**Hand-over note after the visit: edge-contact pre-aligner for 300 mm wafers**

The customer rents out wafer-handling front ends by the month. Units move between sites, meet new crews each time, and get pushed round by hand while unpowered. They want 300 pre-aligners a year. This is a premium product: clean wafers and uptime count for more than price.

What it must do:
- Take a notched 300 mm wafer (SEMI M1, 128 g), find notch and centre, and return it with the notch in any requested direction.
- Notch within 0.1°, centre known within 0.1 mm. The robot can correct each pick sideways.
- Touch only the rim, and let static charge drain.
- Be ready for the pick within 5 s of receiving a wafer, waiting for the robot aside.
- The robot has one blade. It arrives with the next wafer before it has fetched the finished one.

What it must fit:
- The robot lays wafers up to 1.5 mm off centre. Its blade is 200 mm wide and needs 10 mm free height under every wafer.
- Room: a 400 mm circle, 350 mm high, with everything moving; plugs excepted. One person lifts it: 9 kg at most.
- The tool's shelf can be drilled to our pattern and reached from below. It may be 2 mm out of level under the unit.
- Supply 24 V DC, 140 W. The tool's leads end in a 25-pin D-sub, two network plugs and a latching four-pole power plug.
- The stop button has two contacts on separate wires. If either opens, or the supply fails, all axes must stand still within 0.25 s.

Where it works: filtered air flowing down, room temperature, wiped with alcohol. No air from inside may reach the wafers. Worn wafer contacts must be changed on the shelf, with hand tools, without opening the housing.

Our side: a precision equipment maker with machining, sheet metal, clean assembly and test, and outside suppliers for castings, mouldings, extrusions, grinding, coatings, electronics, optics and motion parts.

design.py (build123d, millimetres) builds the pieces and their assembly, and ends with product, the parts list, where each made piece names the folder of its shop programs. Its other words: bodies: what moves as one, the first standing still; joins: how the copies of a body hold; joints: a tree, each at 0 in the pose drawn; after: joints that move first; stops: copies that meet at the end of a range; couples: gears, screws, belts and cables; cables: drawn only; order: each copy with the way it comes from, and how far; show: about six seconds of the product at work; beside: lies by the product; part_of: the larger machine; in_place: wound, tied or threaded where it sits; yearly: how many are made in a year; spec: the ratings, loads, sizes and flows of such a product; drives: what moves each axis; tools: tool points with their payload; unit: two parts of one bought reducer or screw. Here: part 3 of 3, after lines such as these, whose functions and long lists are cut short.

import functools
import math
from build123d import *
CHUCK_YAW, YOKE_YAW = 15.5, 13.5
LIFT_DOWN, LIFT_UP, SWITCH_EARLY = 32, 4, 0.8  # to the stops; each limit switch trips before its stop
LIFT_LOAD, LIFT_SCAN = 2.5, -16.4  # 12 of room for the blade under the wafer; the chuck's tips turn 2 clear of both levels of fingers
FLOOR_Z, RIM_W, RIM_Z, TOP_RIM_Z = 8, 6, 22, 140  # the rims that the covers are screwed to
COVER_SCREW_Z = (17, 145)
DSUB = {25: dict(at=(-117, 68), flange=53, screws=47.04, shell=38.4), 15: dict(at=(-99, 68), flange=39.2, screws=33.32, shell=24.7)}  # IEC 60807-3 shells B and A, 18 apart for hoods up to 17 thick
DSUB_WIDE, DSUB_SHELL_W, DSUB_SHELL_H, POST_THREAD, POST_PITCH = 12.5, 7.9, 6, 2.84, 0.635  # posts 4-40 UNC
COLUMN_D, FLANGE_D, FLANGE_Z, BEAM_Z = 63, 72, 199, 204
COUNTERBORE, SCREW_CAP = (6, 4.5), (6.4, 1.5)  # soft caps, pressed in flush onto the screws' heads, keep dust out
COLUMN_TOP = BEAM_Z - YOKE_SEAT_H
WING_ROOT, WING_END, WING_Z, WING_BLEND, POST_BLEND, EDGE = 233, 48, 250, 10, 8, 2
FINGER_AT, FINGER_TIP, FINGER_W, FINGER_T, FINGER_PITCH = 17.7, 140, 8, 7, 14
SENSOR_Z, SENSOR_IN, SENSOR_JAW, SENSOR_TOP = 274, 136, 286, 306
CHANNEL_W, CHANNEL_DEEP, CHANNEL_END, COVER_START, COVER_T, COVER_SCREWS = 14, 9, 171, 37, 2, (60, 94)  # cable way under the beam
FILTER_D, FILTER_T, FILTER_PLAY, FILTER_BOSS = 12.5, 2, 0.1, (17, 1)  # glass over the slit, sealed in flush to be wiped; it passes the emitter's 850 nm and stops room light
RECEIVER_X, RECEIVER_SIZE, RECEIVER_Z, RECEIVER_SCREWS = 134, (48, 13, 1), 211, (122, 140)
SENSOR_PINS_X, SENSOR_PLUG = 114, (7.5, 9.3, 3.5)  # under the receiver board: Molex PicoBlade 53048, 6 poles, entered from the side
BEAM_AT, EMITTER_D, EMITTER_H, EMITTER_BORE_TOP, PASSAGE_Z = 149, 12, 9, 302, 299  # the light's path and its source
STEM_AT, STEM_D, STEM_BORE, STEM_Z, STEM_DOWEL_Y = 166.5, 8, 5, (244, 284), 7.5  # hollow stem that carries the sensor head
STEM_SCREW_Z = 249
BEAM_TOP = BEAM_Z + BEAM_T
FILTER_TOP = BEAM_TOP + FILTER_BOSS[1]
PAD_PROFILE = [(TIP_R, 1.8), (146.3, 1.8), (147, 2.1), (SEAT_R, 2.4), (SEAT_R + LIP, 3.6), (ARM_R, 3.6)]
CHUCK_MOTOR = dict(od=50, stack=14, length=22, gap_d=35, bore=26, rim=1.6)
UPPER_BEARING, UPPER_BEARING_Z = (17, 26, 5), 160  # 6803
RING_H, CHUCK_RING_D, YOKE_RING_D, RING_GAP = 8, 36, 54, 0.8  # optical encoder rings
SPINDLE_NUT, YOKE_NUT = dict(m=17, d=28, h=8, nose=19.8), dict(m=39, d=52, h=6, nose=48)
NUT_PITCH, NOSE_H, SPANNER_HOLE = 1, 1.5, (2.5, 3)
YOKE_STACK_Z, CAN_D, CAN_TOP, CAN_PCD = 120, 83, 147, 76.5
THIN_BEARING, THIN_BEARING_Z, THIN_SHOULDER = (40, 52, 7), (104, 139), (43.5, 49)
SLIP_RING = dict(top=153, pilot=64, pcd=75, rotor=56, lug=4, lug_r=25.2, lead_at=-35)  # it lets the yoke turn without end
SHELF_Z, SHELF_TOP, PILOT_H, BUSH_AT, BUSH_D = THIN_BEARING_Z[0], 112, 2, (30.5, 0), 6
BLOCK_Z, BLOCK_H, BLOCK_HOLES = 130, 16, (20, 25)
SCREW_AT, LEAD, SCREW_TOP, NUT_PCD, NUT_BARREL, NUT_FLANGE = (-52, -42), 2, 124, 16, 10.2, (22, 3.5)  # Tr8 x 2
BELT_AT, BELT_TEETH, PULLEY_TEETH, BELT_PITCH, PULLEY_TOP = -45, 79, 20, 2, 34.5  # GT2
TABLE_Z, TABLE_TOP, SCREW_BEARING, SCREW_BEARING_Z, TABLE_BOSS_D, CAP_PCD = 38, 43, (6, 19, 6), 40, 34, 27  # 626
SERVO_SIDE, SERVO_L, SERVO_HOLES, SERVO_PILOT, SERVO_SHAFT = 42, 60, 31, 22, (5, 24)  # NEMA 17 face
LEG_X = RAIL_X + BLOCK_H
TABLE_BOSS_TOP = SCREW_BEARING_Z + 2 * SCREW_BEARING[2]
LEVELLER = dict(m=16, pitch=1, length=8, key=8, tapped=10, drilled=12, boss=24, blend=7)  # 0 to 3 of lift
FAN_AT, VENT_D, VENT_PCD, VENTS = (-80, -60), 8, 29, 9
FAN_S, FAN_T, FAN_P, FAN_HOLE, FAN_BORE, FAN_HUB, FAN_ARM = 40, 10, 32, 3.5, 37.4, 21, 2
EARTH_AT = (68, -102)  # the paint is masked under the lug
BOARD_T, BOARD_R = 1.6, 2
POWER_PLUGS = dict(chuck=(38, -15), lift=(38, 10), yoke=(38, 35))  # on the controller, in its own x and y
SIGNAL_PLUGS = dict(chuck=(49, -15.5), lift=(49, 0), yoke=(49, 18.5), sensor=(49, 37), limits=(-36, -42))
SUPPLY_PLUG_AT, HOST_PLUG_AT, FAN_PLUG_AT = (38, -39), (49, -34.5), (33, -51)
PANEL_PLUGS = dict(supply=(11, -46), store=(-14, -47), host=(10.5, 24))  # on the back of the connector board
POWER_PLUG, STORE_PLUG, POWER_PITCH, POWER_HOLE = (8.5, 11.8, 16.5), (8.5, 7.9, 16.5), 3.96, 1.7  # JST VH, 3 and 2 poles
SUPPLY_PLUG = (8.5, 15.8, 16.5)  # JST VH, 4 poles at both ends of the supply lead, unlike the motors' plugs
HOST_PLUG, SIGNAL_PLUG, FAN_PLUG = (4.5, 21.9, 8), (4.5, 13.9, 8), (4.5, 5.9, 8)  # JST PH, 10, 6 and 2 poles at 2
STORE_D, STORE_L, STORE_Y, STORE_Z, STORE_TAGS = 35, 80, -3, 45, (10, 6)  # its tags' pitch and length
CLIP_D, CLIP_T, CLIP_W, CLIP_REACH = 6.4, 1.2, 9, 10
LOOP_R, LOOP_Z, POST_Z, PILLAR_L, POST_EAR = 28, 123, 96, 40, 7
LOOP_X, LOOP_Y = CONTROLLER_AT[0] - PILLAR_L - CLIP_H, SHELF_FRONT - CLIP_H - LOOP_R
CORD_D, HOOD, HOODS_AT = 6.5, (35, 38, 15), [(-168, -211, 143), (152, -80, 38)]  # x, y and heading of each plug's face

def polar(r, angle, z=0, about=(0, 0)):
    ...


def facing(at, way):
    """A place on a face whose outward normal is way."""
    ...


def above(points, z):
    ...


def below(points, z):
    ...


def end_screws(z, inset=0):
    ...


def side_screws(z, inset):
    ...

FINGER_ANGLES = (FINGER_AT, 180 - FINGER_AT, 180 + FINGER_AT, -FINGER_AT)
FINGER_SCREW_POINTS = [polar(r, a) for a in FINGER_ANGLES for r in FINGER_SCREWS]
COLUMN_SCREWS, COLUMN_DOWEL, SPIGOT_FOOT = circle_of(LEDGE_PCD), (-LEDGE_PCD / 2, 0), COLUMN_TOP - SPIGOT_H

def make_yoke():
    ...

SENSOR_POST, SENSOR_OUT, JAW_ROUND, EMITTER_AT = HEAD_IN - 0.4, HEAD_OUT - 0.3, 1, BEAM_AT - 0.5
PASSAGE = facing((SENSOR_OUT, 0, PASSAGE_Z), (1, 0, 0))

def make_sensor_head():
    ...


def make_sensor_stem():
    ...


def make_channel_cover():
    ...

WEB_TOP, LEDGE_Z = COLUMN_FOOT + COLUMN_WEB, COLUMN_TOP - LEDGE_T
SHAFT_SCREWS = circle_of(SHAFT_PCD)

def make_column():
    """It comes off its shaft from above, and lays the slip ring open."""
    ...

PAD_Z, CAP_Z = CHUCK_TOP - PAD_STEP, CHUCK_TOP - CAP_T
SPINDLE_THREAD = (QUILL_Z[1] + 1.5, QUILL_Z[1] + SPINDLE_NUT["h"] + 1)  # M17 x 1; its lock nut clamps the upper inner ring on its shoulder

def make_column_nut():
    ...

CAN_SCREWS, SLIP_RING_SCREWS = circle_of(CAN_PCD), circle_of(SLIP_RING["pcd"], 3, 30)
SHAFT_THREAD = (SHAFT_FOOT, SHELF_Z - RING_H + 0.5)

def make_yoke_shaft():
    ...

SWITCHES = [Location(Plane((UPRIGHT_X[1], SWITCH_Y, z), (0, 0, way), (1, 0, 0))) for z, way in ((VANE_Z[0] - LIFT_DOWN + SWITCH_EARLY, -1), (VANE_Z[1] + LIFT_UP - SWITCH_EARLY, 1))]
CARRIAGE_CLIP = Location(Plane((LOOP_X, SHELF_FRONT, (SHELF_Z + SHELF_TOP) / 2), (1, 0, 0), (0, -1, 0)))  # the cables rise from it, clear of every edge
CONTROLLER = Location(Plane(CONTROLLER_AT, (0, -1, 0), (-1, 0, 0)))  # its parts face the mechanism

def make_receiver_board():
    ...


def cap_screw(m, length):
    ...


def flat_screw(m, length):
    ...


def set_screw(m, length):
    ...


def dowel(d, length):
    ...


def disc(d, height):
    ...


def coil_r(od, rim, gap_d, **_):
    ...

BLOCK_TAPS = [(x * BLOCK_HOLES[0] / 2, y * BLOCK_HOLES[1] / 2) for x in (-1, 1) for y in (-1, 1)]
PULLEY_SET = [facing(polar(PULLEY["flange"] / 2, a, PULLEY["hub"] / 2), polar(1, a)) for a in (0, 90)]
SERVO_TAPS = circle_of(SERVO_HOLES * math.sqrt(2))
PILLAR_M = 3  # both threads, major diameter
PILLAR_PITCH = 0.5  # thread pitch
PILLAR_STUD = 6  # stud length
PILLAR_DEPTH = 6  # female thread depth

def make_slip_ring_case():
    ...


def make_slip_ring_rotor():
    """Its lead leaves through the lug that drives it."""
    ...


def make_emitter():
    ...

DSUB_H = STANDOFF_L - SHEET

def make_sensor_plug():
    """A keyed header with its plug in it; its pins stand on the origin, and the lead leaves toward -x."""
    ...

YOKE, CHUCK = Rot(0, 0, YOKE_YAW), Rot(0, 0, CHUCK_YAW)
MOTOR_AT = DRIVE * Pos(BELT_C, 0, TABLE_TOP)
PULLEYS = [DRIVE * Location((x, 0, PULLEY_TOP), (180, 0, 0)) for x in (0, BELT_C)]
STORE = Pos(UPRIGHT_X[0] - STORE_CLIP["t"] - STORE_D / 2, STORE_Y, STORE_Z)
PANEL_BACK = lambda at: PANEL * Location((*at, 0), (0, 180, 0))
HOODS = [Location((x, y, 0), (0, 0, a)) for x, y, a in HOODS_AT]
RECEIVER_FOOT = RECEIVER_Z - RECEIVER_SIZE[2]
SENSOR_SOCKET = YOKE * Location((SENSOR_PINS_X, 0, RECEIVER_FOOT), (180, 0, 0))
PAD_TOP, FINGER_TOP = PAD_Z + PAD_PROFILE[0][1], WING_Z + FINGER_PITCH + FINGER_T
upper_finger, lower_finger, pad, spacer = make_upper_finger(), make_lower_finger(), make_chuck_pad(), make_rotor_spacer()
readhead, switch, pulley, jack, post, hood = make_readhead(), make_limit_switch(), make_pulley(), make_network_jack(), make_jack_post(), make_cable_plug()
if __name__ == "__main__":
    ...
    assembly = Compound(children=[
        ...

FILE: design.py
        below([(0, 0)], SHELF_Z - RING_H)[0] * make_column_nut(),  # Column nut-1
        YOKE * make_yoke_shaft(),  # Yoke shaft-1
        Location() * make_slip_ring_case(),  # Slip ring case-1
        YOKE * make_slip_ring_rotor(),  # Slip ring rotor-1
        *[at * flat_screw(3, 12) for at in above(SLIP_RING_SCREWS, SLIP_RING["top"])],  # Slip ring screw
        YOKE * make_column(),  # Column-1
        *[YOKE * at * cap_screw(3, 10) for at in above(SHAFT_SCREWS, WEB_TOP)],  # Shaft screw

        YOKE * make_yoke(),  # Yoke-1
        YOKE * Pos(*COLUMN_DOWEL, COLUMN_TOP - 5) * dowel(3, 8),  # Column dowel-1
        *[YOKE * at * cap_screw(3, 16) for at in above(COLUMN_SCREWS, BEAM_TOP - COUNTERBORE[1])],  # Column screw
        *[YOKE * at * disc(*SCREW_CAP) for at in above(COLUMN_SCREWS, BEAM_TOP - SCREW_CAP[1])],  # Screw cap
        YOKE * Pos(BEAM_AT, 0, FILTER_TOP - FILTER_T) * disc(FILTER_D, FILTER_T),  # Sensor window-1
        *[YOKE * Location((0, 0, WING_Z), (0, 0, a)) * lower_finger for a in FINGER_ANGLES],  # Lower finger
        *[YOKE * Location((0, 0, WING_Z + FINGER_PITCH), (0, 0, a)) * upper_finger for a in FINGER_ANGLES],  # Upper finger
        *[YOKE * at * flat_screw(2, 20) for at in above(FINGER_SCREW_POINTS, FINGER_TOP)],  # Finger screw
        YOKE * make_sensor_head(),  # Sensor head-1
        YOKE * Pos(STEM_AT, 0, 0) * make_sensor_stem(),  # Sensor stem-1
        YOKE * Pos(STEM_AT, STEM_DOWEL_Y, SENSOR_Z - 6) * dowel(3, 10),  # Sensor dowel-1
        YOKE * facing((STEM_AT + STEM_D / 2 + 4, 0, STEM_SCREW_Z), (1, 0, 0)) * cap_screw(3, 4),  # Stem screw-1
        YOKE * PASSAGE * set_screw(6, 4),  # Passage plug-1
        YOKE * Pos(EMITTER_AT, 0, SENSOR_JAW) * make_emitter(),  # Emitter-1
        YOKE * Pos(RECEIVER_X, 0, RECEIVER_FOOT) * make_receiver_board(),  # Receiver board-1
        SENSOR_SOCKET * make_sensor_plug(),  # Sensor plug-1
        *[YOKE * at * cap_screw(2, 4) for at in below([(x, 0) for x in RECEIVER_SCREWS], RECEIVER_FOOT)],  # Receiver screw
        YOKE * Pos(0, 0, BEAM_Z) * make_channel_cover(),  # Channel cover-1
        *[YOKE * at * flat_screw(2, 6) for at in below([(x, 0) for x in COVER_SCREWS], BEAM_Z)],  # Channel screw

        *[at * hood for at in HOODS],  # Cable plug
    ])


def copies(name, count, first=1):
    return [f"{name}-{k}" for k in range(first, first + count)]


def made(name, material, finish, **more):
    return name, {"folder": name.lower().replace(" ", "_"), "material": material, "finish": finish, **more}


def bought(name, what, material=None, finish=None, grams=None, **more):
    return name, {"bought": what, **({"material": material} if material else {}), **({"finish": finish} if finish else {}), **({"grams": grams} if grams else {}), **more}


def thread(male, d, pitch, start, end):
    return {"male": male, "d": d, "pitch": pitch, "from": list(start), "to": list(end)}


def put(names, way, travel=40):
    return {"put": [names] if isinstance(names, str) else names, "from": list(way), "travel": travel}


def each(name, places, travel=20, first=1):
    """One step for each screw, along its own axis."""
    return [put(f"{name}-{first + k}", [round(v, 4) for v in Plane(at).z_dir], travel) for k, at in enumerate(places)]


def group(name, *group_steps):
    return {"group": name, "steps": list(group_steps)}


def cable(d, finish, *legs):
    """Legs are (body, points); each inner point heads midway between the stretches before and after it."""
    points = [(body, Vector(p)) for body, some in legs for p in some]
    ahead = lambda k: (points[min(k + 1, len(points) - 1)][1] - points[k][1]).normalized() + (points[k][1] - points[max(k - 1, 0)][1]).normalized() if 0 < k < len(points) - 1 else points[max(k, 1)][1] - points[max(k, 1) - 1][1]
    return {"d": d, "finish": finish, "through": [[body, [round(v, 1) for v in p], [round(v, 2) for v in ahead(k).normalized()]] for k, (body, p) in enumerate(points)]}


def point(place, *at):
    return tuple((place * Pos(*at)).position)


def into(plug, size, run=8):
    """The last two points of a cable that ends in a plug on the controller."""
    return [point(CONTROLLER, *plug, BOARD_T + size[2] + out) for out in (run, 0)]

def looped(dx, dr, before, after):
    """The legs of a cable that takes the lift's loop, dx beside and dr outside the middle of the clips."""
    arc = [(LOOP_X + dx, LOOP_Y + y, LOOP_Z + z) for y, z, _ in (polar(LOOP_R + dr, a) for a in range(0, 181, 30))]
    rising = [(*arc[0][:2], CARRIAGE_CLIP.position.Z + side * CLIP_W / 2) for side in (-1, 1)]
    falling = [(*arc[-1][:2], POST_Z + side * CLIP_W / 2) for side in (1, -1)]
    return ("carriage", before + rising + arc[:3]), ("frame", arc[3:] + falling + after)


ALU, CAST, SHEET_ALU, TURNED_STEEL, SHEET_STEEL = "aluminium 6061-T6", "aluminium A356", "aluminium 5052-H32", "stainless steel 303", "stainless steel 304"
# Pads and fingers drain the wafer's charge: their seats are masked, and the bearings' grease conducts. The wafer is only set down on them, and never slides.
SUPPORT, SUPPORT_GRADE = "acetal (POM)", "static-dissipative, 1e9 ohm"  # the grade that is sold for wafer combs
GREY, PALE, BRONZE = "#474d59 paint", "#c2c2c0 paint", "#6f5e4b hard anodised aluminium"
CHUCK_MOTOR_NAME, YOKE_MOTOR_NAME = "frameless torque motor 50 x 14, bore 26, 0.42 N m", "frameless torque motor 70 x 10, bore 40, 0.75 N m"
CHUCK_ENCODER, YOKE_ENCODER = (f"optical ring encoder {d}, absolute 20 bit, 5 V 0.1 A" for d in (CHUCK_RING_D, YOKE_RING_D))
THIN_NAME, RAIL_NAME = "thin section bearing 40 x 52 x 7, radial, 3.4 kN", "profile rail and carriage miniature 15, standard, 102 long, 4.61 kN"
SCREW_NAME, SERVO_NAME = "lead screw Tr8 x 2 with machined end and polymer nut", "brushless servo motor 42 x 60 with encoder, 24 V 26 W, 0.06 N m"
SLIP_RING_NAME, FAN_NAME = "pancake slip ring 83 x 7, bore 46, closed, 6 ways of 1 A, gold contacts, with leads and plugs", "axial fan 40 x 40 x 10, 24 V, 11 m3/h"
PLUS_X, MINUS_X, PLUS_Y, MINUS_Y, PLUS_Z, MINUS_Z = (1, 0, 0), (-1, 0, 0), (0, 1, 0), (0, -1, 0), (0, 0, 1), (0, 0, -1)
CONTROLLER_PLUGS = ["Supply plug-2", *copies("Power plug", 3), *copies("Signal plug", 5), "Host plug-2", "Fan plug-1"]
PANEL_SOCKETS, PANEL_HEADERS = ["Signal socket-1", "Service socket-1", "Power inlet-1", *copies("Network jack", 2)], ["Supply plug-1", "Store plug-1", "Host plug-1"]
OUTWARD = [round(v, 4) for v in polar(1, YOKE_YAW)]
CORD = [(-118, -236, 4), (-79, -234, 4), (-40, -239, 4), (-6, -246, 4), (25, -253, 4), (52, -251, 4), (75, -231, 4), (88, -201, 4), (84, -174, 4), (62, -159, 4), (30, -149, 4), (-12, -135, 4), (-57, -119, 4), (-105, -100, 4), (-148, -94, 4), (-170, -125, 4), (-165, -160, 4), (-138, -190, 4), (-105, -212, 4), (-63, -226, 8), (-10, -238, 11), (32, -245, 11), (61, -235, 11), (73, -210, 11), (68, -179, 11), (45, -156, 11), (6, -141, 11), (-55, -120, 11), (-103, -109, 11), (-144, -116, 11), (-156, -149, 11), (-133, -183, 11), (-98, -204, 11), (-50, -220, 15), (-4, -233, 18), (30, -240, 18), (56, -232, 18), (73, -208, 18), (70, -176, 18), (36, -151, 18), (-9, -136, 18), (-55, -122, 18), (-98, -122, 18), (-125, -139, 18), (-128, -162, 16), (-106, -180, 6), (-74, -199, 4), (-27, -222, 4), (6, -236, 4), (39, -243, 4), (76, -241, 10), (98, -216, 5), (109, -187, 4), (112, -151, 4), (113, -124, 5)]
CORD_ENDS = [point(at, -HOOD[0] - 3, 0, HOOD[2] / 2) for at in HOODS]
EMITTER_LEAD = [(BEAM_AT, SENSOR_JAW + EMITTER_H), (153, PASSAGE_Z), (STEM_AT - 4.5, PASSAGE_Z), *[(STEM_AT, z) for z in (294, 288, 270, 250, 230, 219, 213)], (STEM_AT - 3, 208), (159, 207.5)]
SENSOR_LEAD = [(102, 1.6, 208.2), *[(x, 4.8, 208.2) for x in (94, 77, 60, 46)], (35, 1, 208.3), *[(x, 0, z) for x, z, _ in (polar(7, a, 0, (28.5, 201)) for a in range(90, 181, 30))], (21.5, 0, 197), (21.5, 0, 190), *[(SLIP_RING["lug_r"], 0, z) for z in (174, WEB_TOP)]]
STORE_LEAD = [(-97, -9, 31), (-95, -20, 20), (-87, -32, 11.5), (-72, -35, 10), (-56, -39, 10), (-43, -50, 11), (-32, -62, 12), (-15, -76, 10), (8, -88, 10), (23, -95, 13), (33, -103, 26), (45, -111, 33)]
SLIP_RING_LEAD = [polar(CAN_D / 2 + out, SLIP_RING["lead_at"], z) for out, z in ((0, 150), (4.6, 148), (6.5, 143.5), (6.5, 125), (6.5, 104))]

product = {
    "name": "Edge-contact wafer pre-aligner, 300 mm",
    "yearly": 300,
    "part_of": "wafer-handling front end",
    "pieces": dict([
        made("Base", ALU, GREY),
        made("Top plate", ALU, GREY),
        made("End cover", CAST, GREY),
        made("Side cover", SHEET_STEEL, "#9a9283 brushed stainless steel"),
        made("Connector plate", SHEET_STEEL, "stainless steel"),
        made("Board bracket", SHEET_ALU, "aluminium"),
        made("Connector board", "FR4", "green"),
        made("Controller board", "FR4", "green"),
        made("Receiver board", "FR4", "green"),
        made("Chuck motor housing", ALU, "aluminium"),
        made("Quill", ALU, "aluminium"),
        made("Spindle", TURNED_STEEL, "stainless steel", threads=[thread(True, SPINDLE_NUT["m"], NUT_PITCH, *[(0, 0, z) for z in SPINDLE_THREAD])]),
        *[made(name, TURNED_STEEL, "stainless steel", threads=[thread(False, nut["m"], NUT_PITCH, (0, 0, NOSE_H), (0, 0, nut["h"]))]) for name, nut in (("Spindle nut", SPINDLE_NUT), ("Column nut", YOKE_NUT))],
        made("Chuck hub", TURNED_STEEL, "#9a9283 stainless steel"),
        made("Chuck", ALU, BRONZE),
        made("Hub cap", ALU, BRONZE),
        made("Chuck pad", SUPPORT, "#cfc8b6 plastic"),
        made("Upright", ALU, "aluminium"),
        made("Lift bracket", ALU, "aluminium"),
        made("Bearing cap", SHEET_STEEL, "stainless steel"),
        made("Carriage", ALU, "aluminium"),
        made("Flag", SHEET_STEEL, "stainless steel"),
        made("Yoke motor housing", ALU, "aluminium"),
        made("Rotor spacer", TURNED_STEEL, "stainless steel"),
        made("Yoke shaft", TURNED_STEEL, "stainless steel", threads=[thread(True, YOKE_NUT["m"], NUT_PITCH, *[(0, 0, z) for z in SHAFT_THREAD])]),
        made("Column", TURNED_STEEL, "#9a9283 stainless steel"),
        made("Yoke", CAST, PALE),
        made("Lower finger", SUPPORT, "#756c5a plastic"),
        made("Upper finger", SUPPORT, "#756c5a plastic"),
        made("Sensor head", ALU, PALE),
        made("Sensor stem", TURNED_STEEL, "stainless steel"),
        made("Channel cover", SHEET_STEEL, "stainless steel"),
        bought("Chuck stator", CHUCK_MOTOR_NAME, "laminated silicon steel", "steel", 69.3),
        bought("Chuck windings", CHUCK_MOTOR_NAME, "copper, potted", "copper", 43),
        bought("Chuck rotor", CHUCK_MOTOR_NAME, "steel ring with neodymium magnets", "nickel", 48.8),
        bought("Yoke stator", YOKE_MOTOR_NAME, "laminated silicon steel", "steel", 89.2),
        bought("Yoke windings", YOKE_MOTOR_NAME, "copper, potted", "copper", 102.9),
        bought("Yoke rotor", YOKE_MOTOR_NAME, "steel ring with neodymium magnets", "nickel", 71.6),
        bought("Lift motor", SERVO_NAME, "aluminium and steel", "black paint", 365, threads=[thread(False, 3, 0.5, p, (*p[:2], 4.5)) for p in SERVO_TAPS]),
        bought("Lift motor shaft", SERVO_NAME, "steel", "bright steel", 5),
        bought("Chuck encoder ring", CHUCK_ENCODER, "aluminium with a steel scale", "bright steel", 20),
        bought("Chuck readhead", CHUCK_ENCODER, "aluminium", "black paint", 12),
        bought("Yoke encoder ring", YOKE_ENCODER, "aluminium with a steel scale", "bright steel", 22),
        bought("Yoke readhead", YOKE_ENCODER, "aluminium", "black paint", 12),
        *[bought(f"{name} bearing {ring} ring", f"BEARING {size}") for name, size in (("Lower", 6804), ("Upper", 6803), ("Screw", 626)) for ring in ("inner", "outer")],
        bought("Yoke bearing outer ring", THIN_NAME, "bearing steel", "ground steel", 15.1),
        bought("Yoke bearing inner ring", THIN_NAME, "bearing steel", "ground steel", 13.3),
        bought("Yoke bearing balls", THIN_NAME, "steel balls in a brass cage", "brass", 3.5),
        bought("Rail", RAIL_NAME, "bearing steel", "ground steel", 108),
        bought("Rail block", RAIL_NAME, "bearing steel", "ground steel", 59, threads=[thread(False, 3, 0.5, (*p, BLOCK_H), (*p, BLOCK_H - 4)) for p in BLOCK_TAPS]),
        bought("Lead screw", SCREW_NAME, SHEET_STEEL, "rolled steel", 30, threads=[thread(True, 8, LEAD, (0, 0, TABLE_BOSS_TOP + 3), (0, 0, SCREW_TOP)), thread(True, 6, 0.75, (0, 0, PULLEY_TOP), (0, 0, SCREW_BEARING_Z + 1))]),
        bought("Lead nut", SCREW_NAME, "acetal (POM)", "#e6dfb8 plastic", 2.5, threads=[thread(False, 8, LEAD, (0, 0, -10), (0, 0, 5))]),
        bought("Pulley", "timing pulley GT2, 20 teeth, 6 mm belt, bore 5", "aluminium 6061", "aluminium", 6, threads=[thread(False, 3, 0.5, at.position, point(at, 0, 0, -5.5)) for at in PULLEY_SET]),
        bought("Belt", "timing belt round-tooth 2 mm, 6 wide, endless, 158 long, 79 teeth", "rubber", "black rubber", 1.2, flexible=True),
        bought("Stop bush", "polyurethane bumper bush 12 x 6.2 x 14", "TPU", "#d9a520 plastic", 1.4),
        bought("Bracket spacer", "aluminium round spacer M4 x 30, plain, outside 8", "aluminium", "aluminium", 2.9),
        bought("Limit switch", "slotted optical switch, slot 5, 5 V 15 mA", "PBT", "black plastic", 2),
        bought("Emitter", "collimated infrared LED emitter 12 x 9, 1.4 V 30 mA", "aluminium and glass", "black paint", 2.5),
        bought("Cable clip", "nylon P-clip 6.4 mm, 9 wide, M3, black", "PA6", "black plastic", 0.6, flexible=True),
        bought("Cable bush", "nylon cable bush 6 x 4 x 10, flange 8", "PA6", "white plastic", 0.2),
        bought("Slip ring case", SLIP_RING_NAME, "aluminium and FR4", "black anodised aluminium", 40),
        bought("Slip ring rotor", SLIP_RING_NAME, "PBT and FR4", "black plastic", 7),
        bought("Wave washer", "wave spring washer for bearing 6000, 25.6 x 21.4 x 0.3, 40 N", "spring steel", "bright steel", 0.365, flexible=True),
        bought("Yoke wave spring", "wave spring washer, narrow section, for thin section bearings, 51.6 x 47.6 x 0.5, 100 N", "stainless spring steel", "stainless steel", 1.2, flexible=True),
        bought("Sensor window", "infrared long-pass filter glass, 780 nm, 12.5 x 2", "glass", "dark red glass", 0.7),
        bought("Screw cap", "soft press-in cap for M3 counterbores, 6.4 x 1.5", "rubber EPDM", "#c2c2c0 rubber", 0.06),
        bought("Store capacitor", "electrolytic capacitor 47000 uF 35 V, 35 x 80, solder tags", "aluminium", "black plastic", 105),
        bought("Store clip", "nylon P-clip 35 mm, 12 wide, M5, black", "PA6", "black plastic", 3.2, flexible=True),
        bought("Fan frame", FAN_NAME, "PBT, glass-filled", "black plastic", 9.9),
        bought("Fan rotor", FAN_NAME, "PBT, glass-filled, on a steel ring magnet", "dark grey plastic", 6.8),
        bought("Levelling screw", "hollow lock screw M16 x 1 x 8, through socket 8", "stainless steel", "stainless steel", 9, threads=[thread(True, LEVELLER["m"], LEVELLER["pitch"], (0, 0, 0), (0, 0, LEVELLER["length"]))]),
        bought("Cable post", "male-female hexagon standoff M3 x 40 + 6, 5.5 across flats, brass", "brass", "brass", 8.9, threads=[thread(True, PILLAR_M, PILLAR_PITCH, (0, 0, -1.5 * PILLAR_PITCH), (0, 0, -PILLAR_STUD)), thread(False, PILLAR_M, PILLAR_PITCH, (0, 0, PILLAR_L), (0, 0, PILLAR_L - PILLAR_DEPTH))]),
        bought("Heat sink", "finned heat sink 19 x 19 x 10, for bonding", "aluminium", "black anodised aluminium", 4.4),
        bought("Cap ring", "ORING 7.5x1.5"),
        bought("Earth lug", "crimp ring terminal M4, 0.5-1.5 mm2", "copper", "tin", 0.7),
        *[bought(name, f"D-sub socket, {poles} poles, upright, for boards", "steel and PBT", "nickel", grams, threads=[thread(False, POST_THREAD, POST_PITCH, (0, side * DSUB[poles]["screws"] / 2, DSUB_H), (0, side * DSUB[poles]["screws"] / 2, DSUB_H - 6)) for side in (-1, 1)]) for name, poles, grams in (("Signal socket", 25, 12), ("Service socket", 15, 9))],
        bought("Jack post", "D-sub jack post 4-40", "brass", "nickel", 0.8, threads=[thread(True, POST_THREAD, POST_PITCH, (0, 0, 0), (0, 0, -5.5))]),
        bought("Network jack", "shielded RJ45 jack, upright, for boards, Bel SS-74301", "brass and PBT", "nickel", 4),
        bought("Power inlet", "latching power connector 2 x 2 poles, pitch 4.2, Molex Mini-Fit Jr 5566-04A, 24 V 9 A", "PA6", "white plastic", 2),
        bought("Supply plug", "keyed header and plug, 4 poles, pitch 3.96, JST VH, 10 A", "PA6", "white plastic", 2.6),
        bought("Power plug", "keyed header and plug, 3 poles, pitch 3.96, JST VH, 10 A", "PA6", "white plastic", 2),
        bought("Store plug", "keyed header and plug, 2 poles, pitch 3.96, JST VH, 10 A", "PA6", "white plastic", 1.4),
        bought("Host plug", "keyed header and plug, 10 poles, pitch 2, JST PH, 2 A", "PA6", "#e8e2cf plastic", 1.2),
        bought("Signal plug", "keyed header and plug, 6 poles, pitch 2, JST PH, 2 A", "PA6", "#e8e2cf plastic", 0.8),
        bought("Fan plug", "keyed header and plug, 2 poles, pitch 2, JST PH, 2 A", "PA6", "#e8e2cf plastic", 0.3),
        bought("Sensor plug", "keyed header and plug, 6 poles, pitch 1.25, side entry, Molex PicoBlade, 1 A", "PA6", "#e8e2cf plastic", 0.3),
        bought("Cable plug", "D-sub plug, 25 poles, in a metal hood with thumbscrews", "zinc", "#c4bba4 nickel", 55),
        bought("Standoff", "STANDOFF M3x8"),
        *[bought(name, size, finish="stainless steel") for size, names in {
            "ISO4762 M2x4": ["Receiver screw"], "ISO4762 M2x6": ["Switch screw"],
            "ISO4762 M3x8": ["Cap screw", "Motor screw"], "ISO4762 M3x10": ["Nut screw", "Shaft screw"], "ISO4762 M3x12": ["Quill screw", "Rail screw"], "ISO4762 M3x16": ["Readhead screw", "Yoke motor screw", "Fan screw", "Column screw"],
            "ISO4762 M4x8": ["Bracket screw", "Earth screw"], "ISO4762 M4x16": ["Top plate screw"], "ISO4762 M4x40": ["Spacer screw"], "ISO4762 M5x16": ["Hub screw"], "ISO4762 M6x25": ["Stop screw"],
            "ISO10642 M2x4": ["Pad screw"], "ISO10642 M2x6": ["Channel screw"], "ISO10642 M2x20": ["Finger screw"], "ISO10642 M3x8": ["Chuck screw"], "ISO10642 M3x12": ["Motor housing screw", "Block screw", "Slip ring screw"], "ISO10642 M5x20": ["Upright screw"],
            "ISO7380 M3x4": ["Plate screw"], "ISO7380 M3x6": ["Side cover screw", "Board screw", "Flag screw", "Clip screw"], "ISO7380 M5x12": ["Store screw"],
            "ISO4026 M3x5": ["Pulley set screw", "Nut set screw"], "ISO4026 M6x4": ["Passage plug"], "ISO4035 M6x0.75": ["Lead screw lock nut"],
            "ISO2338 2x8": ["Spindle dowel"], "ISO2338 3x8": ["Chuck dowel", "Column dowel"], "ISO2338 3x10": ["Sensor dowel"], "ISO2338 4x14": ["Upright dowel"],
        }.items() for name in names],
        bought("End cover screw", "ISO10642 M3x8", finish="blackened steel"),
        bought("Stem screw", "ISO4762 M3x4", finish="blackened steel"),
    ]),
    "bodies": {
        "frame": ["Base-1"],
        "chuck": ["Spindle-1", "Chuck rotor-1", "Lower bearing inner ring-1", "Upper bearing inner ring-1", "Spindle nut-1", "Nut set screw-1", "Chuck encoder ring-1", "Spindle dowel-1", "Chuck hub-1", "Hub screw-1", "Chuck dowel-1", "Chuck-1", "Hub cap-1", "Cap ring-1", *copies("Chuck screw", 4), *copies("Chuck pad", 4), *copies("Pad screw", 4)],
        "carriage": ["Carriage-1", "Rail block-1", "Lead nut-1", "Flag-1", "Cable bush-1", "Cable clip-1", "Clip screw-1", "Slip ring case-1", *copies("Slip ring screw", 3), "Yoke motor housing-1", "Yoke stator-1", "Yoke windings-1", "Yoke wave spring-1", "Yoke readhead-1", *copies("Readhead screw", 2, 3), *copies("Block screw", 4), *copies("Nut screw", 4), *copies("Flag screw", 2), *copies("Yoke motor screw", 4), *copies("Yoke bearing outer ring", 2), *copies("Yoke bearing balls", 2)],
        "yoke": ["Column-1", "Yoke shaft-1", *copies("Shaft screw", 4), "Slip ring rotor-1", "Sensor plug-1", "Yoke rotor-1", "Yoke encoder ring-1", "Column nut-1", "Yoke-1", "Sensor head-1", "Sensor stem-1", "Sensor dowel-1", "Stem screw-1", "Passage plug-1", "Emitter-1", "Sensor window-1", "Receiver board-1", "Channel cover-1", "Column dowel-1", *copies("Yoke bearing inner ring", 2), *copies("Rotor spacer", 2), *copies("Column screw", 4), *copies("Screw cap", 4), *copies("Lower finger", 4), *copies("Upper finger", 4), *copies("Finger screw", 8), *copies("Receiver screw", 2), *copies("Channel screw", 2)],
        "lead screw": ["Lead screw-1", "Lead screw lock nut-1", "Pulley-1", *copies("Pulley set screw", 2), *copies("Screw bearing inner ring", 2)],
        "lift rotor": ["Lift motor shaft-1", "Pulley-2", *copies("Pulley set screw", 2, 3)],
        "fan": ["Fan rotor-1"],
    },
    # Threads in metal on the moving bodies, and the stop screws, get a threadlocker that doesn't outgas.
    "joins": [
        ["Chuck stator-1", "Chuck motor housing-1", "glue"], ["Chuck rotor-1", "Spindle-1", "glue"], ["Chuck encoder ring-1", "Spindle-1", "glue"],
        ["Yoke stator-1", "Yoke motor housing-1", "glue"], ["Sensor stem-1", "Sensor head-1", "glue"], ["Emitter-1", "Sensor head-1", "glue"], ["Sensor window-1", "Yoke-1", "glue"],
        *[[sink, "Controller board-1", "glue"] for sink in copies("Heat sink", 3)],
        ["Lower bearing inner ring-1", "Spindle-1", "press"], ["Lower bearing outer ring-1", "Quill-1", "press"],
        ["Yoke bearing outer ring-2", "Yoke motor housing-1", "press"],
        ["Spindle dowel-1", "Spindle-1", "press"], ["Chuck dowel-1", "Chuck hub-1", "press"], ["Sensor dowel-1", "Yoke-1", "press"], ["Column dowel-1", "Column-1", "press"],
        *[[cap, "Yoke-1", "press"] for cap in copies("Screw cap", 4)],
        *[[band, "Store capacitor-1", "clamp"] for band in copies("Store clip", 2)],
        ["Cap ring-1", "Hub cap-1", "press"], ["Cap ring-1", "Chuck hub-1", "press"],
        *[[pin, "Base-1", "press"] for pin in copies("Upright dowel", 2)],
        # The standoffs are clinched into their sheets
        *[[stud, "Connector plate-1", "press"] for stud in copies("Standoff", 2)],
        *[[stud, "Board bracket-1", "press"] for stud in copies("Standoff", 5, 3)],
        # Of each power and signal plug only the header is soldered; the cable's half latches into it
        *[[part, "Connector board-1", "solder"] for part in PANEL_SOCKETS + PANEL_HEADERS],
        *[[part, "Controller board-1", "solder"] for part in CONTROLLER_PLUGS],
        ["Sensor plug-1", "Receiver board-1", "solder"],
    ],
    "joints": [
        {"name": "chuck", "type": "hinge", "on": "frame", "moves": "chuck", "at": [0, 0, UPPER_BEARING_Z], "axis": PLUS_Z},
        # Arms and fingers pass each other when they stand 4 degrees or more apart.
        {"name": "lift", "type": "slide", "on": "frame", "moves": "carriage", "at": [LEG_X, 0, BLOCK_Z], "axis": PLUS_Z, "range": [-LIFT_DOWN, LIFT_UP], "after": {"chuck": 90}},
        {"name": "yoke", "type": "hinge", "on": "carriage", "moves": "yoke", "at": [0, 0, THIN_BEARING_Z[1]], "axis": PLUS_Z},
        {"name": "lead screw", "type": "hinge", "on": "frame", "moves": "lead screw", "at": [*SCREW_AT, TABLE_BOSS_TOP], "axis": PLUS_Z},
        {"name": "lift rotor", "type": "hinge", "on": "frame", "moves": "lift rotor", "at": point(MOTOR_AT, 0, 0, 0), "axis": PLUS_Z},
        {"name": "fan", "type": "hinge", "on": "frame", "moves": "fan", "at": [*FAN_AT, FLOOR_Z], "axis": PLUS_Z},
    ],
    "stops": [{"joint": "lift", "at": at, "between": ["Carriage-1", bush]} for at, bush in zip((-LIFT_DOWN, LIFT_UP), copies("Stop bush", 2))],
    "couples": [
        {"follows": "lead screw", "drive": "lift", "ratio": -360 / LEAD, "between": ["Lead screw-1", "Lead nut-1"], "unit": True},
        {"follows": "lift rotor", "drive": "lead screw", "between": ["Pulley-2", "Pulley-1"], "belt": "Belt-1"},
    ],
    # Chuck: 0.095 N m/A at 2.2 and 6.3 A. Yoke: 0.104 N m/A at 4.3 and 9.6 A. Lift: 0.06 and 0.15 N m on a lead of 2, efficiency 0.33.
    # Only friction turns the wafer: with one on it the chuck speeds up at 6.5 rad/s2, a third of what makes it slip.
    "drives": [
        {"joint": "chuck", "by": ["Chuck stator-1", "Chuck rotor-1"], "rated": 0.2, "peak": 0.6, "speed": 360},
        {"joint": "lift", "by": ["Lift motor-1", "Lift motor shaft-1"], "rated": 60, "peak": 150, "speed": 50},
        {"joint": "yoke", "by": ["Yoke stator-1", "Yoke rotor-1"], "rated": 0.45, "peak": 1, "speed": 450},
    ],
    # Two wafers lie on the fingers only while they are swapped; the yoke sinks with one.
    "tools": [{"on": "Chuck-1", "at": [0, 0, PAD_Z + PAD_PROFILE[3][1]], "payload_kg": 0.128}, {"on": "Yoke-1", "at": [0, 0, WING_Z + FINGER_PITCH], "payload_kg": 0.256}],
    # 24 V, 6 A: from the host, by the latched inlet, a 6.3 A slow fuse and a blocking diode on the connector board, to the controller (supply lead, with 4-pole plugs).
    # 24 V motor rail: through relay K1 and transistor Q1 in series; either alone cuts it. K1 closes first, then Q1 charges the rail with 2.4 A.
    # Stop button: two contacts of the host's, on separate wires of the signal socket. A (pins 10 and 13) closes to 24 V and holds K1; B (17 and 20) closes to 0 V and holds Q1.
    # When either opens, the processor brakes all axes under power: the yoke, 0.0129 kg m2 at 450 deg/s, stands after 0.1 s and 23 degrees at 1 N m.
    # Each channel's own timer opens its switch after 0.16 s, whatever the processor does. Logic and encoders stay live, and the bridges then short the windings.
    # The processor reads both channels, the contact and the rail, tries each switch alone before a start, and can open either at once; it doesn't start if the channels differ.
    # Store (47000 uF, by its own two leads and a 5 A fuse): charged through 150 ohm in 20 s, it gives 8 J down to 13.5 V.
    # 12 V, 0.5 A: converter U5, for the bridges' gates. 5 V, 1 A: converter U6, for encoders, switches and optics. 3.3 V, 0.3 A: U7, for the logic.
    # Chuck motor (6.3 A peak): bridge U2. Lift motor (4.5 A peak): bridge U3. Yoke motor (9.6 A peak): bridge U4. Each has a heat sink, a three-core cable and a 10 A plug.
    # Chuck, lift and yoke encoders: line transceivers U8 to U10, each by its own cable, with a TVS array at its plug. Limit switches: two inputs, by one plug.
    # Emitter and line array (40 mA): the receiver board, by the slip ring's two leads, behind a resettable fuse of 0.1 A; encoders and switches have one of 0.75 A.
    # Fan (24 V, 0.05 A): its own plug and a fuse of 0.2 A, ahead of K1. The lead nut locks itself, so there is no brake.
    "cables": [
        cable(3.5, "grey plastic", ("frame", [(coil_r(**CHUCK_MOTOR), 0, 21), (23, 0, 16), (30, -1, 13), (40, -12, 13), (38, -36, 16), (26, -48, 32), (21, -58, 56), *into(POWER_PLUGS["chuck"], POWER_PLUG)])),  # chuck motor
        cable(3, "black plastic", ("frame", [(11, -35, 13.5), (20, -38, 15), (30, -54, 20), (30, -70, 32), (29, -75, 55), *into(SIGNAL_PLUGS["chuck"], SIGNAL_PLUG)])),  # chuck encoder
        cable(3.5, "grey plastic", ("frame", [point(MOTOR_AT, SERVO_SIDE / 2, 0, 38), (14, -104, 82), (23, -94, 87), (23, -71, 91), *into(POWER_PLUGS["lift"], POWER_PLUG, 6)])),  # lift motor
        cable(3, "black plastic", ("frame", [point(MOTOR_AT, SERVO_SIDE / 2 - 3, 0, 53), (10, -99, 96), (18, -95, 96), (24, -88, 95), (28, -81, 90), (32, -76, 83), *into(SIGNAL_PLUGS["lift"], SIGNAL_PLUG, 9)])),  # lift encoder
        cable(3.5, "grey plastic", *looped(1.45, 0, [*[(*BUSH_AT, z) for z in (115, 108, 102)], (31, -3.5, 94), (32, -12, 90), (33, -26, 89), (31, -40, 88), (25, -52, 89), (19, -58, 95)],
                                           [(18, -115, 83), (23, -112, 75), (30, -105, 73), (34, -96, 78), (31, -90, 90), (26, -84, 105), (24, -76, 114), (26, -67, 116), *into(POWER_PLUGS["yoke"], POWER_PLUG, 7)])),  # yoke motor, high-flex
        cable(3, "black plastic", *looped(-1.7, 0, [(11, -32, 97), (18, -34, 96), (22, -41, 94), (20, -50, 93), (15.5, -57, 96)],
                                          [(15, -116, 81), (21, -114, 71), (32, -107, 68), (40, -99, 73), (39, -93, 85), (34, -86, 95), (34, -78, 99), *into(SIGNAL_PLUGS["yoke"], SIGNAL_PLUG, 8)])),  # yoke encoder, high-flex
        cable(2, "blue plastic", *looped(-0.4, -2.2, [*SLIP_RING_LEAD, (39, -32, 95), (35, -44, 94), (27, -57, 96), (18, -61.5, 97)],
                                         [(15.5, -111.5, 84), (19, -106, 80), (25, -101, 84), (30, -97, 98), (33, -89, 113), (35, -79, 118), *into(SIGNAL_PLUGS["sensor"], SIGNAL_PLUG, 8)])),  # sensor, to the slip ring, high-flex
        cable(2, "blue plastic", ("yoke", [point(SENSOR_SOCKET, 1 - SENSOR_PLUG[0], 0, SENSOR_PLUG[2] / 2), *[point(YOKE, *p) for p in SENSOR_LEAD]])),  # sensor, from the slip ring
        cable(2, "red plastic", ("frame", [(FAN_AT[0] + FAN_S / 2, FAN_AT[1], 9.5), (-45, -60, 9.5), (-25, -63, 9.5), (5, -64, 9.5), (24, -62, 10), (35, -61, 16), (39, -59, 25), *into(FAN_PLUG_AT, FAN_PLUG)])),  # fan
        *[cable(1, colour, ("yoke", [point(YOKE, x, y, z) for x, z in EMITTER_LEAD] + [point(YOKE, RECEIVER_X + 22, 4 * y, RECEIVER_FOOT - 0.5)])) for colour, y in (("red plastic", 0.6), ("black plastic", -0.6))],  # emitter
        *[cable(2, "black plastic", ("frame", [point(at, 0, 6.7 * way, 2), (-65, 39, at.position.Z - 8), (-62, y, 50), (-45, y, 29), (0, y, 29), (24, y - 8, 34), *into(SIGNAL_PLUGS["limits"], SIGNAL_PLUG)])) for at, way, y in zip(SWITCHES, (1, -1), (36, 39))],  # limit switches
        cable(4, "red plastic", ("frame", [point(PANEL_BACK(PANEL_PLUGS["supply"]), 0, 0, SUPPLY_PLUG[2]), (52, -89, 36.5), (32, -86, 40), (22, -72, 41), *into(SUPPLY_PLUG_AT, SUPPLY_PLUG)])),  # supply lead
        cable(3, "grey plastic", ("frame", [point(PANEL_BACK(PANEL_PLUGS["host"]), 0, 0, HOST_PLUG[2]), (60, -91, 108), (46, -92, 86), (35, -90, 60), (32, -80, 48), *into(HOST_PLUG_AT, HOST_PLUG)])),  # host signals
        *[cable(2, colour, ("frame", [point(STORE, side * STORE_TAGS[0] / 2, 0, -STORE_TAGS[1]), *[(x + side, y + 0.8 * side, z) for x, y, z in STORE_LEAD], *[point(PANEL_BACK(PANEL_PLUGS["store"]), 0, side * POWER_PITCH / 2, STORE_PLUG[2] + out) for out in (8, 0)]]))
          for colour, side in (("red plastic", 1), ("black plastic", -1))],  # store
        cable(2, "#7fa52a plastic", ("frame", [(EARTH_AT[0], EARTH_AT[1] + 16, FLOOR_Z + 2), (65.5, -78, 11), (57, -75, 14), (51, -81, 20), (52, -87, 26), (58, -89, 29.5), point(PANEL_BACK(PANEL_PLUGS["supply"]), 0, -1.5 * POWER_PITCH, SUPPLY_PLUG[2])])),  # earth
        cable(CORD_D, "black rubber", ("frame", [CORD_ENDS[0], *CORD, CORD_ENDS[1]])),  # loose signal cable
    ],
    "beside": copies("Cable plug", 2),
    "order": [
        put("Base-1", PLUS_Z), put(copies("Upright dowel", 2), PLUS_Z), put(copies("Levelling screw", 3), MINUS_Z, 20),
        put("Earth lug-1", PLUS_Z), put("Earth screw-1", PLUS_Z), put(["Fan frame-1", "Fan rotor-1"], PLUS_Z), put(copies("Fan screw", 4), PLUS_Z),
        group("spindle",
              put("Spindle-1", PLUS_Z), put("Spindle dowel-1", PLUS_Z), put("Chuck rotor-1", MINUS_Z),
              put(["Lower bearing inner ring-1", "Lower bearing outer ring-1"], PLUS_Z, 170), put("Quill-1", PLUS_Z, 170), put("Wave washer-1", PLUS_Z, 60),
              put(["Upper bearing inner ring-1", "Upper bearing outer ring-1"], PLUS_Z, 60), put("Spindle nut-1", PLUS_Z, 60), put("Nut set screw-1", PLUS_X, 10)),
        group("chuck drive",
              put("Chuck motor housing-1", PLUS_Z), put(["Chuck stator-1", "Chuck windings-1"], PLUS_Z), put("@spindle", PLUS_Z, 50),
              put(copies("Quill screw", 4), PLUS_Z, 20), put("Chuck encoder ring-1", MINUS_Z)),
        put("@chuck drive", PLUS_Z), put(copies("Motor housing screw", 4), MINUS_Z, 20),
        put("Chuck readhead-1", MINUS_Y, 25), put(copies("Readhead screw", 2), PLUS_Z, 20),
        group("lift drive",
              put("Lift bracket-1", PLUS_Z), *[put([f"Screw bearing inner ring-{k}", f"Screw bearing outer ring-{k}"], PLUS_Z) for k in (1, 2)],
              put("Bearing cap-1", PLUS_Z), put(copies("Cap screw", 3), PLUS_Z), put("Lead screw-1", PLUS_Z), put("Lead screw lock nut-1", MINUS_Z),
              put(["Lift motor-1", "Lift motor shaft-1"], PLUS_Z), put(copies("Motor screw", 4), MINUS_Z),
              put(copies("Pulley", 2), MINUS_Z), *each("Pulley set screw", [at * hole for at in PULLEYS for hole in PULLEY_SET], 8),
              {"put": ["Belt-1"], "in_place": "wound"}),  # an endless belt, looped over the flanges while the motor is slid in
        put(copies("Bracket spacer", 3), PLUS_Z), put("@lift drive", PLUS_Z), put(copies("Spacer screw", 3), PLUS_Z, 45),
        group("yoke motor",
              put("Yoke motor housing-1", PLUS_Z), put(["Yoke stator-1", "Yoke windings-1"], MINUS_Z),
              put(["Yoke bearing outer ring-2", "Yoke bearing balls-2", "Yoke bearing inner ring-2"], PLUS_Z),
              put("Yoke shaft-1", PLUS_Z, 70), put("Rotor spacer-2", MINUS_Z, 55), put("Yoke rotor-1", MINUS_Z, 50), put("Rotor spacer-1", MINUS_Z)),
        group("lift",
              put("Upright-1", PLUS_Z), put(["Rail-1"], PLUS_X), put(copies("Rail screw", 3), PLUS_X), put("Rail block-1", PLUS_Z, 55),
              put(copies("Limit switch", 2), PLUS_X), put(copies("Switch screw", 4), PLUS_X),
              put("Carriage-1", PLUS_X), put("Cable bush-1", PLUS_Z), put(copies("Block screw", 4), PLUS_X, 15), put("Flag-1", PLUS_Z), put(copies("Flag screw", 2), PLUS_Y),
              put(copies("Stop bush", 2), PLUS_X), put(copies("Stop screw", 2), PLUS_X),
              put("@yoke motor", PLUS_Z, 70), put(copies("Yoke motor screw", 4), MINUS_Z),
              put("Yoke wave spring-1", MINUS_Z), put(["Yoke bearing outer ring-1", "Yoke bearing balls-1", "Yoke bearing inner ring-1"], MINUS_Z),
              put("Yoke encoder ring-1", MINUS_Z), put("Column nut-1", MINUS_Z), put("Yoke readhead-1", MINUS_Z), put(copies("Readhead screw", 2, 3), MINUS_Z),
              put(["Slip ring case-1", "Slip ring rotor-1"], PLUS_Z), put(copies("Slip ring screw", 3), PLUS_Z), put("Cable clip-1", MINUS_Y), put("Clip screw-1", MINUS_Y)),
        put("@lift", PLUS_Z, 210), put(copies("Upright screw", 2), MINUS_Z, 25),
        put("Lead nut-1", PLUS_Z, 25), put(copies("Nut screw", 4), PLUS_Z, 15),  # the nut is run down its thread
        group("store", put("Store capacitor-1", PLUS_Z), put("Store clip-1", MINUS_Z), put("Store clip-2", PLUS_Z)), put("@store", MINUS_X), put(copies("Store screw", 2), MINUS_X),
        group("controller board", put("Controller board-1", MINUS_X), put(CONTROLLER_PLUGS, MINUS_X), put(copies("Heat sink", 3), MINUS_X)),
        group("controller", put("Board bracket-1", PLUS_Z), put(copies("Standoff", 5, 3), PLUS_X), put("@controller board", MINUS_X), put(copies("Board screw", 4, 3), MINUS_X),
              put("Cable post-1", MINUS_X), put("Cable clip-2", MINUS_X), put("Clip screw-2", MINUS_X)),
        put("@controller", PLUS_Z, 150), put(copies("Bracket screw", 2), PLUS_Z),
        put("Top plate-1", PLUS_Z, 80), put(copies("Top plate screw", 2), MINUS_X),
        group("column", put("Column-1", PLUS_Z), put("Column dowel-1", PLUS_Z)), put("@column", PLUS_Z, 60), put(copies("Shaft screw", 4), PLUS_Z, 60),
        put("End cover-1", PLUS_X, 80), *each("End cover screw", [at for z in COVER_SCREW_Z for at in end_screws(z)]),
        group("connector board", put("Connector board-1", PLUS_X), put(PANEL_SOCKETS, PLUS_X), put(PANEL_HEADERS, MINUS_X)),
        group("connector panel", put("Connector plate-1", PLUS_X), put(copies("Standoff", 2), PLUS_X), put("@connector board", MINUS_X), put(copies("Board screw", 2), MINUS_X), put(copies("Jack post", 4), PLUS_X)),
        put("@connector panel", PLUS_X, 50), put(copies("Plate screw", 4), PLUS_X),
        put("Side cover-1", MINUS_X, 200), *each("Side cover screw", [at for z in COVER_SCREW_Z for at in side_screws(z, 0)]),
        group("sensor", put("Sensor head-1", PLUS_Z), put("Sensor stem-1", MINUS_Z), put("Emitter-1", MINUS_Z), put("Passage plug-1", OUTWARD)),
        group("receiver", put("Receiver board-1", PLUS_Z), put("Sensor plug-1", MINUS_Z)),
        group("yoke",
              put("Yoke-1", PLUS_Z), put("Sensor window-1", PLUS_Z, 60), put("Sensor dowel-1", PLUS_Z), put("@sensor", PLUS_Z), put("Stem screw-1", OUTWARD),
              put("@receiver", MINUS_Z), put(copies("Receiver screw", 2), MINUS_Z)),
        put("@yoke", PLUS_Z), put(copies("Column screw", 4), PLUS_Z), put(copies("Screw cap", 4), PLUS_Z),
        put("Channel cover-1", MINUS_Z, 20), put(copies("Channel screw", 2), MINUS_Z, 20),  # once the lead is plugged in, with the beam turned out over the back wall
        group("hub", put("Chuck hub-1", PLUS_Z), put("Chuck dowel-1", PLUS_Z)), put("@hub", PLUS_Z, 70), put("Hub screw-1", PLUS_Z, 50),
        put("Chuck-1", PLUS_Z, 35),
        group("cap", put("Hub cap-1", PLUS_Z), {"put": ["Cap ring-1"], "in_place": "opened"}),  # the O-ring is stretched over the plug
        put(copies("Chuck screw", 4), PLUS_Z), put("@cap", PLUS_Z), put(copies("Chuck pad", 4), PLUS_Z), put(copies("Pad screw", 4), PLUS_Z),
        *each("Lower finger", [facing((0, 0, 0), polar(1, YOKE_YAW + a)) for a in FINGER_ANGLES], 40), put(copies("Upper finger", 4), PLUS_Z), put(copies("Finger screw", 8), PLUS_Z),
        put(copies("Cable plug", 2), PLUS_Z),
    ],
    "show": [
        {"move": {"chuck": 14, "yoke": 180, "lift": LIFT_LOAD}, "seconds": 0.6},  # the arms clear the fingers; a wafer is laid on the lower ones
        {"move": {"lift": LIFT_SCAN}, "seconds": 0.5},  # the chuck takes it
        {"move": {"yoke": -180}, "seconds": 0.9},  # the sensor sweeps the rim
        {"move": {"chuck": 104}, "seconds": 1},  # the notch is turned to its place
        {"move": {"lift": LIFT_LOAD}, "seconds": 0.5},  # the lower fingers take the wafer back
        {"move": {"chuck": 194}, "seconds": 0.4},  # the empty chuck clears the blade, which lays the next wafer on the upper fingers and fetches this one
        {"move": {"lift": LIFT_SCAN - FINGER_PITCH}, "seconds": 0.8},  # the chuck takes the next
        {"move": {"yoke": 180}, "seconds": 0.9},  # and its rim is swept
        {"move": {"lift": 0}, "seconds": 0.7},  # the upper fingers take it back
        {"move": {"chuck": 360, "yoke": 0}, "seconds": 1},  # home
    ],
    "spec": {"grams": 7200, "volts": 24, "watts": 140},
}
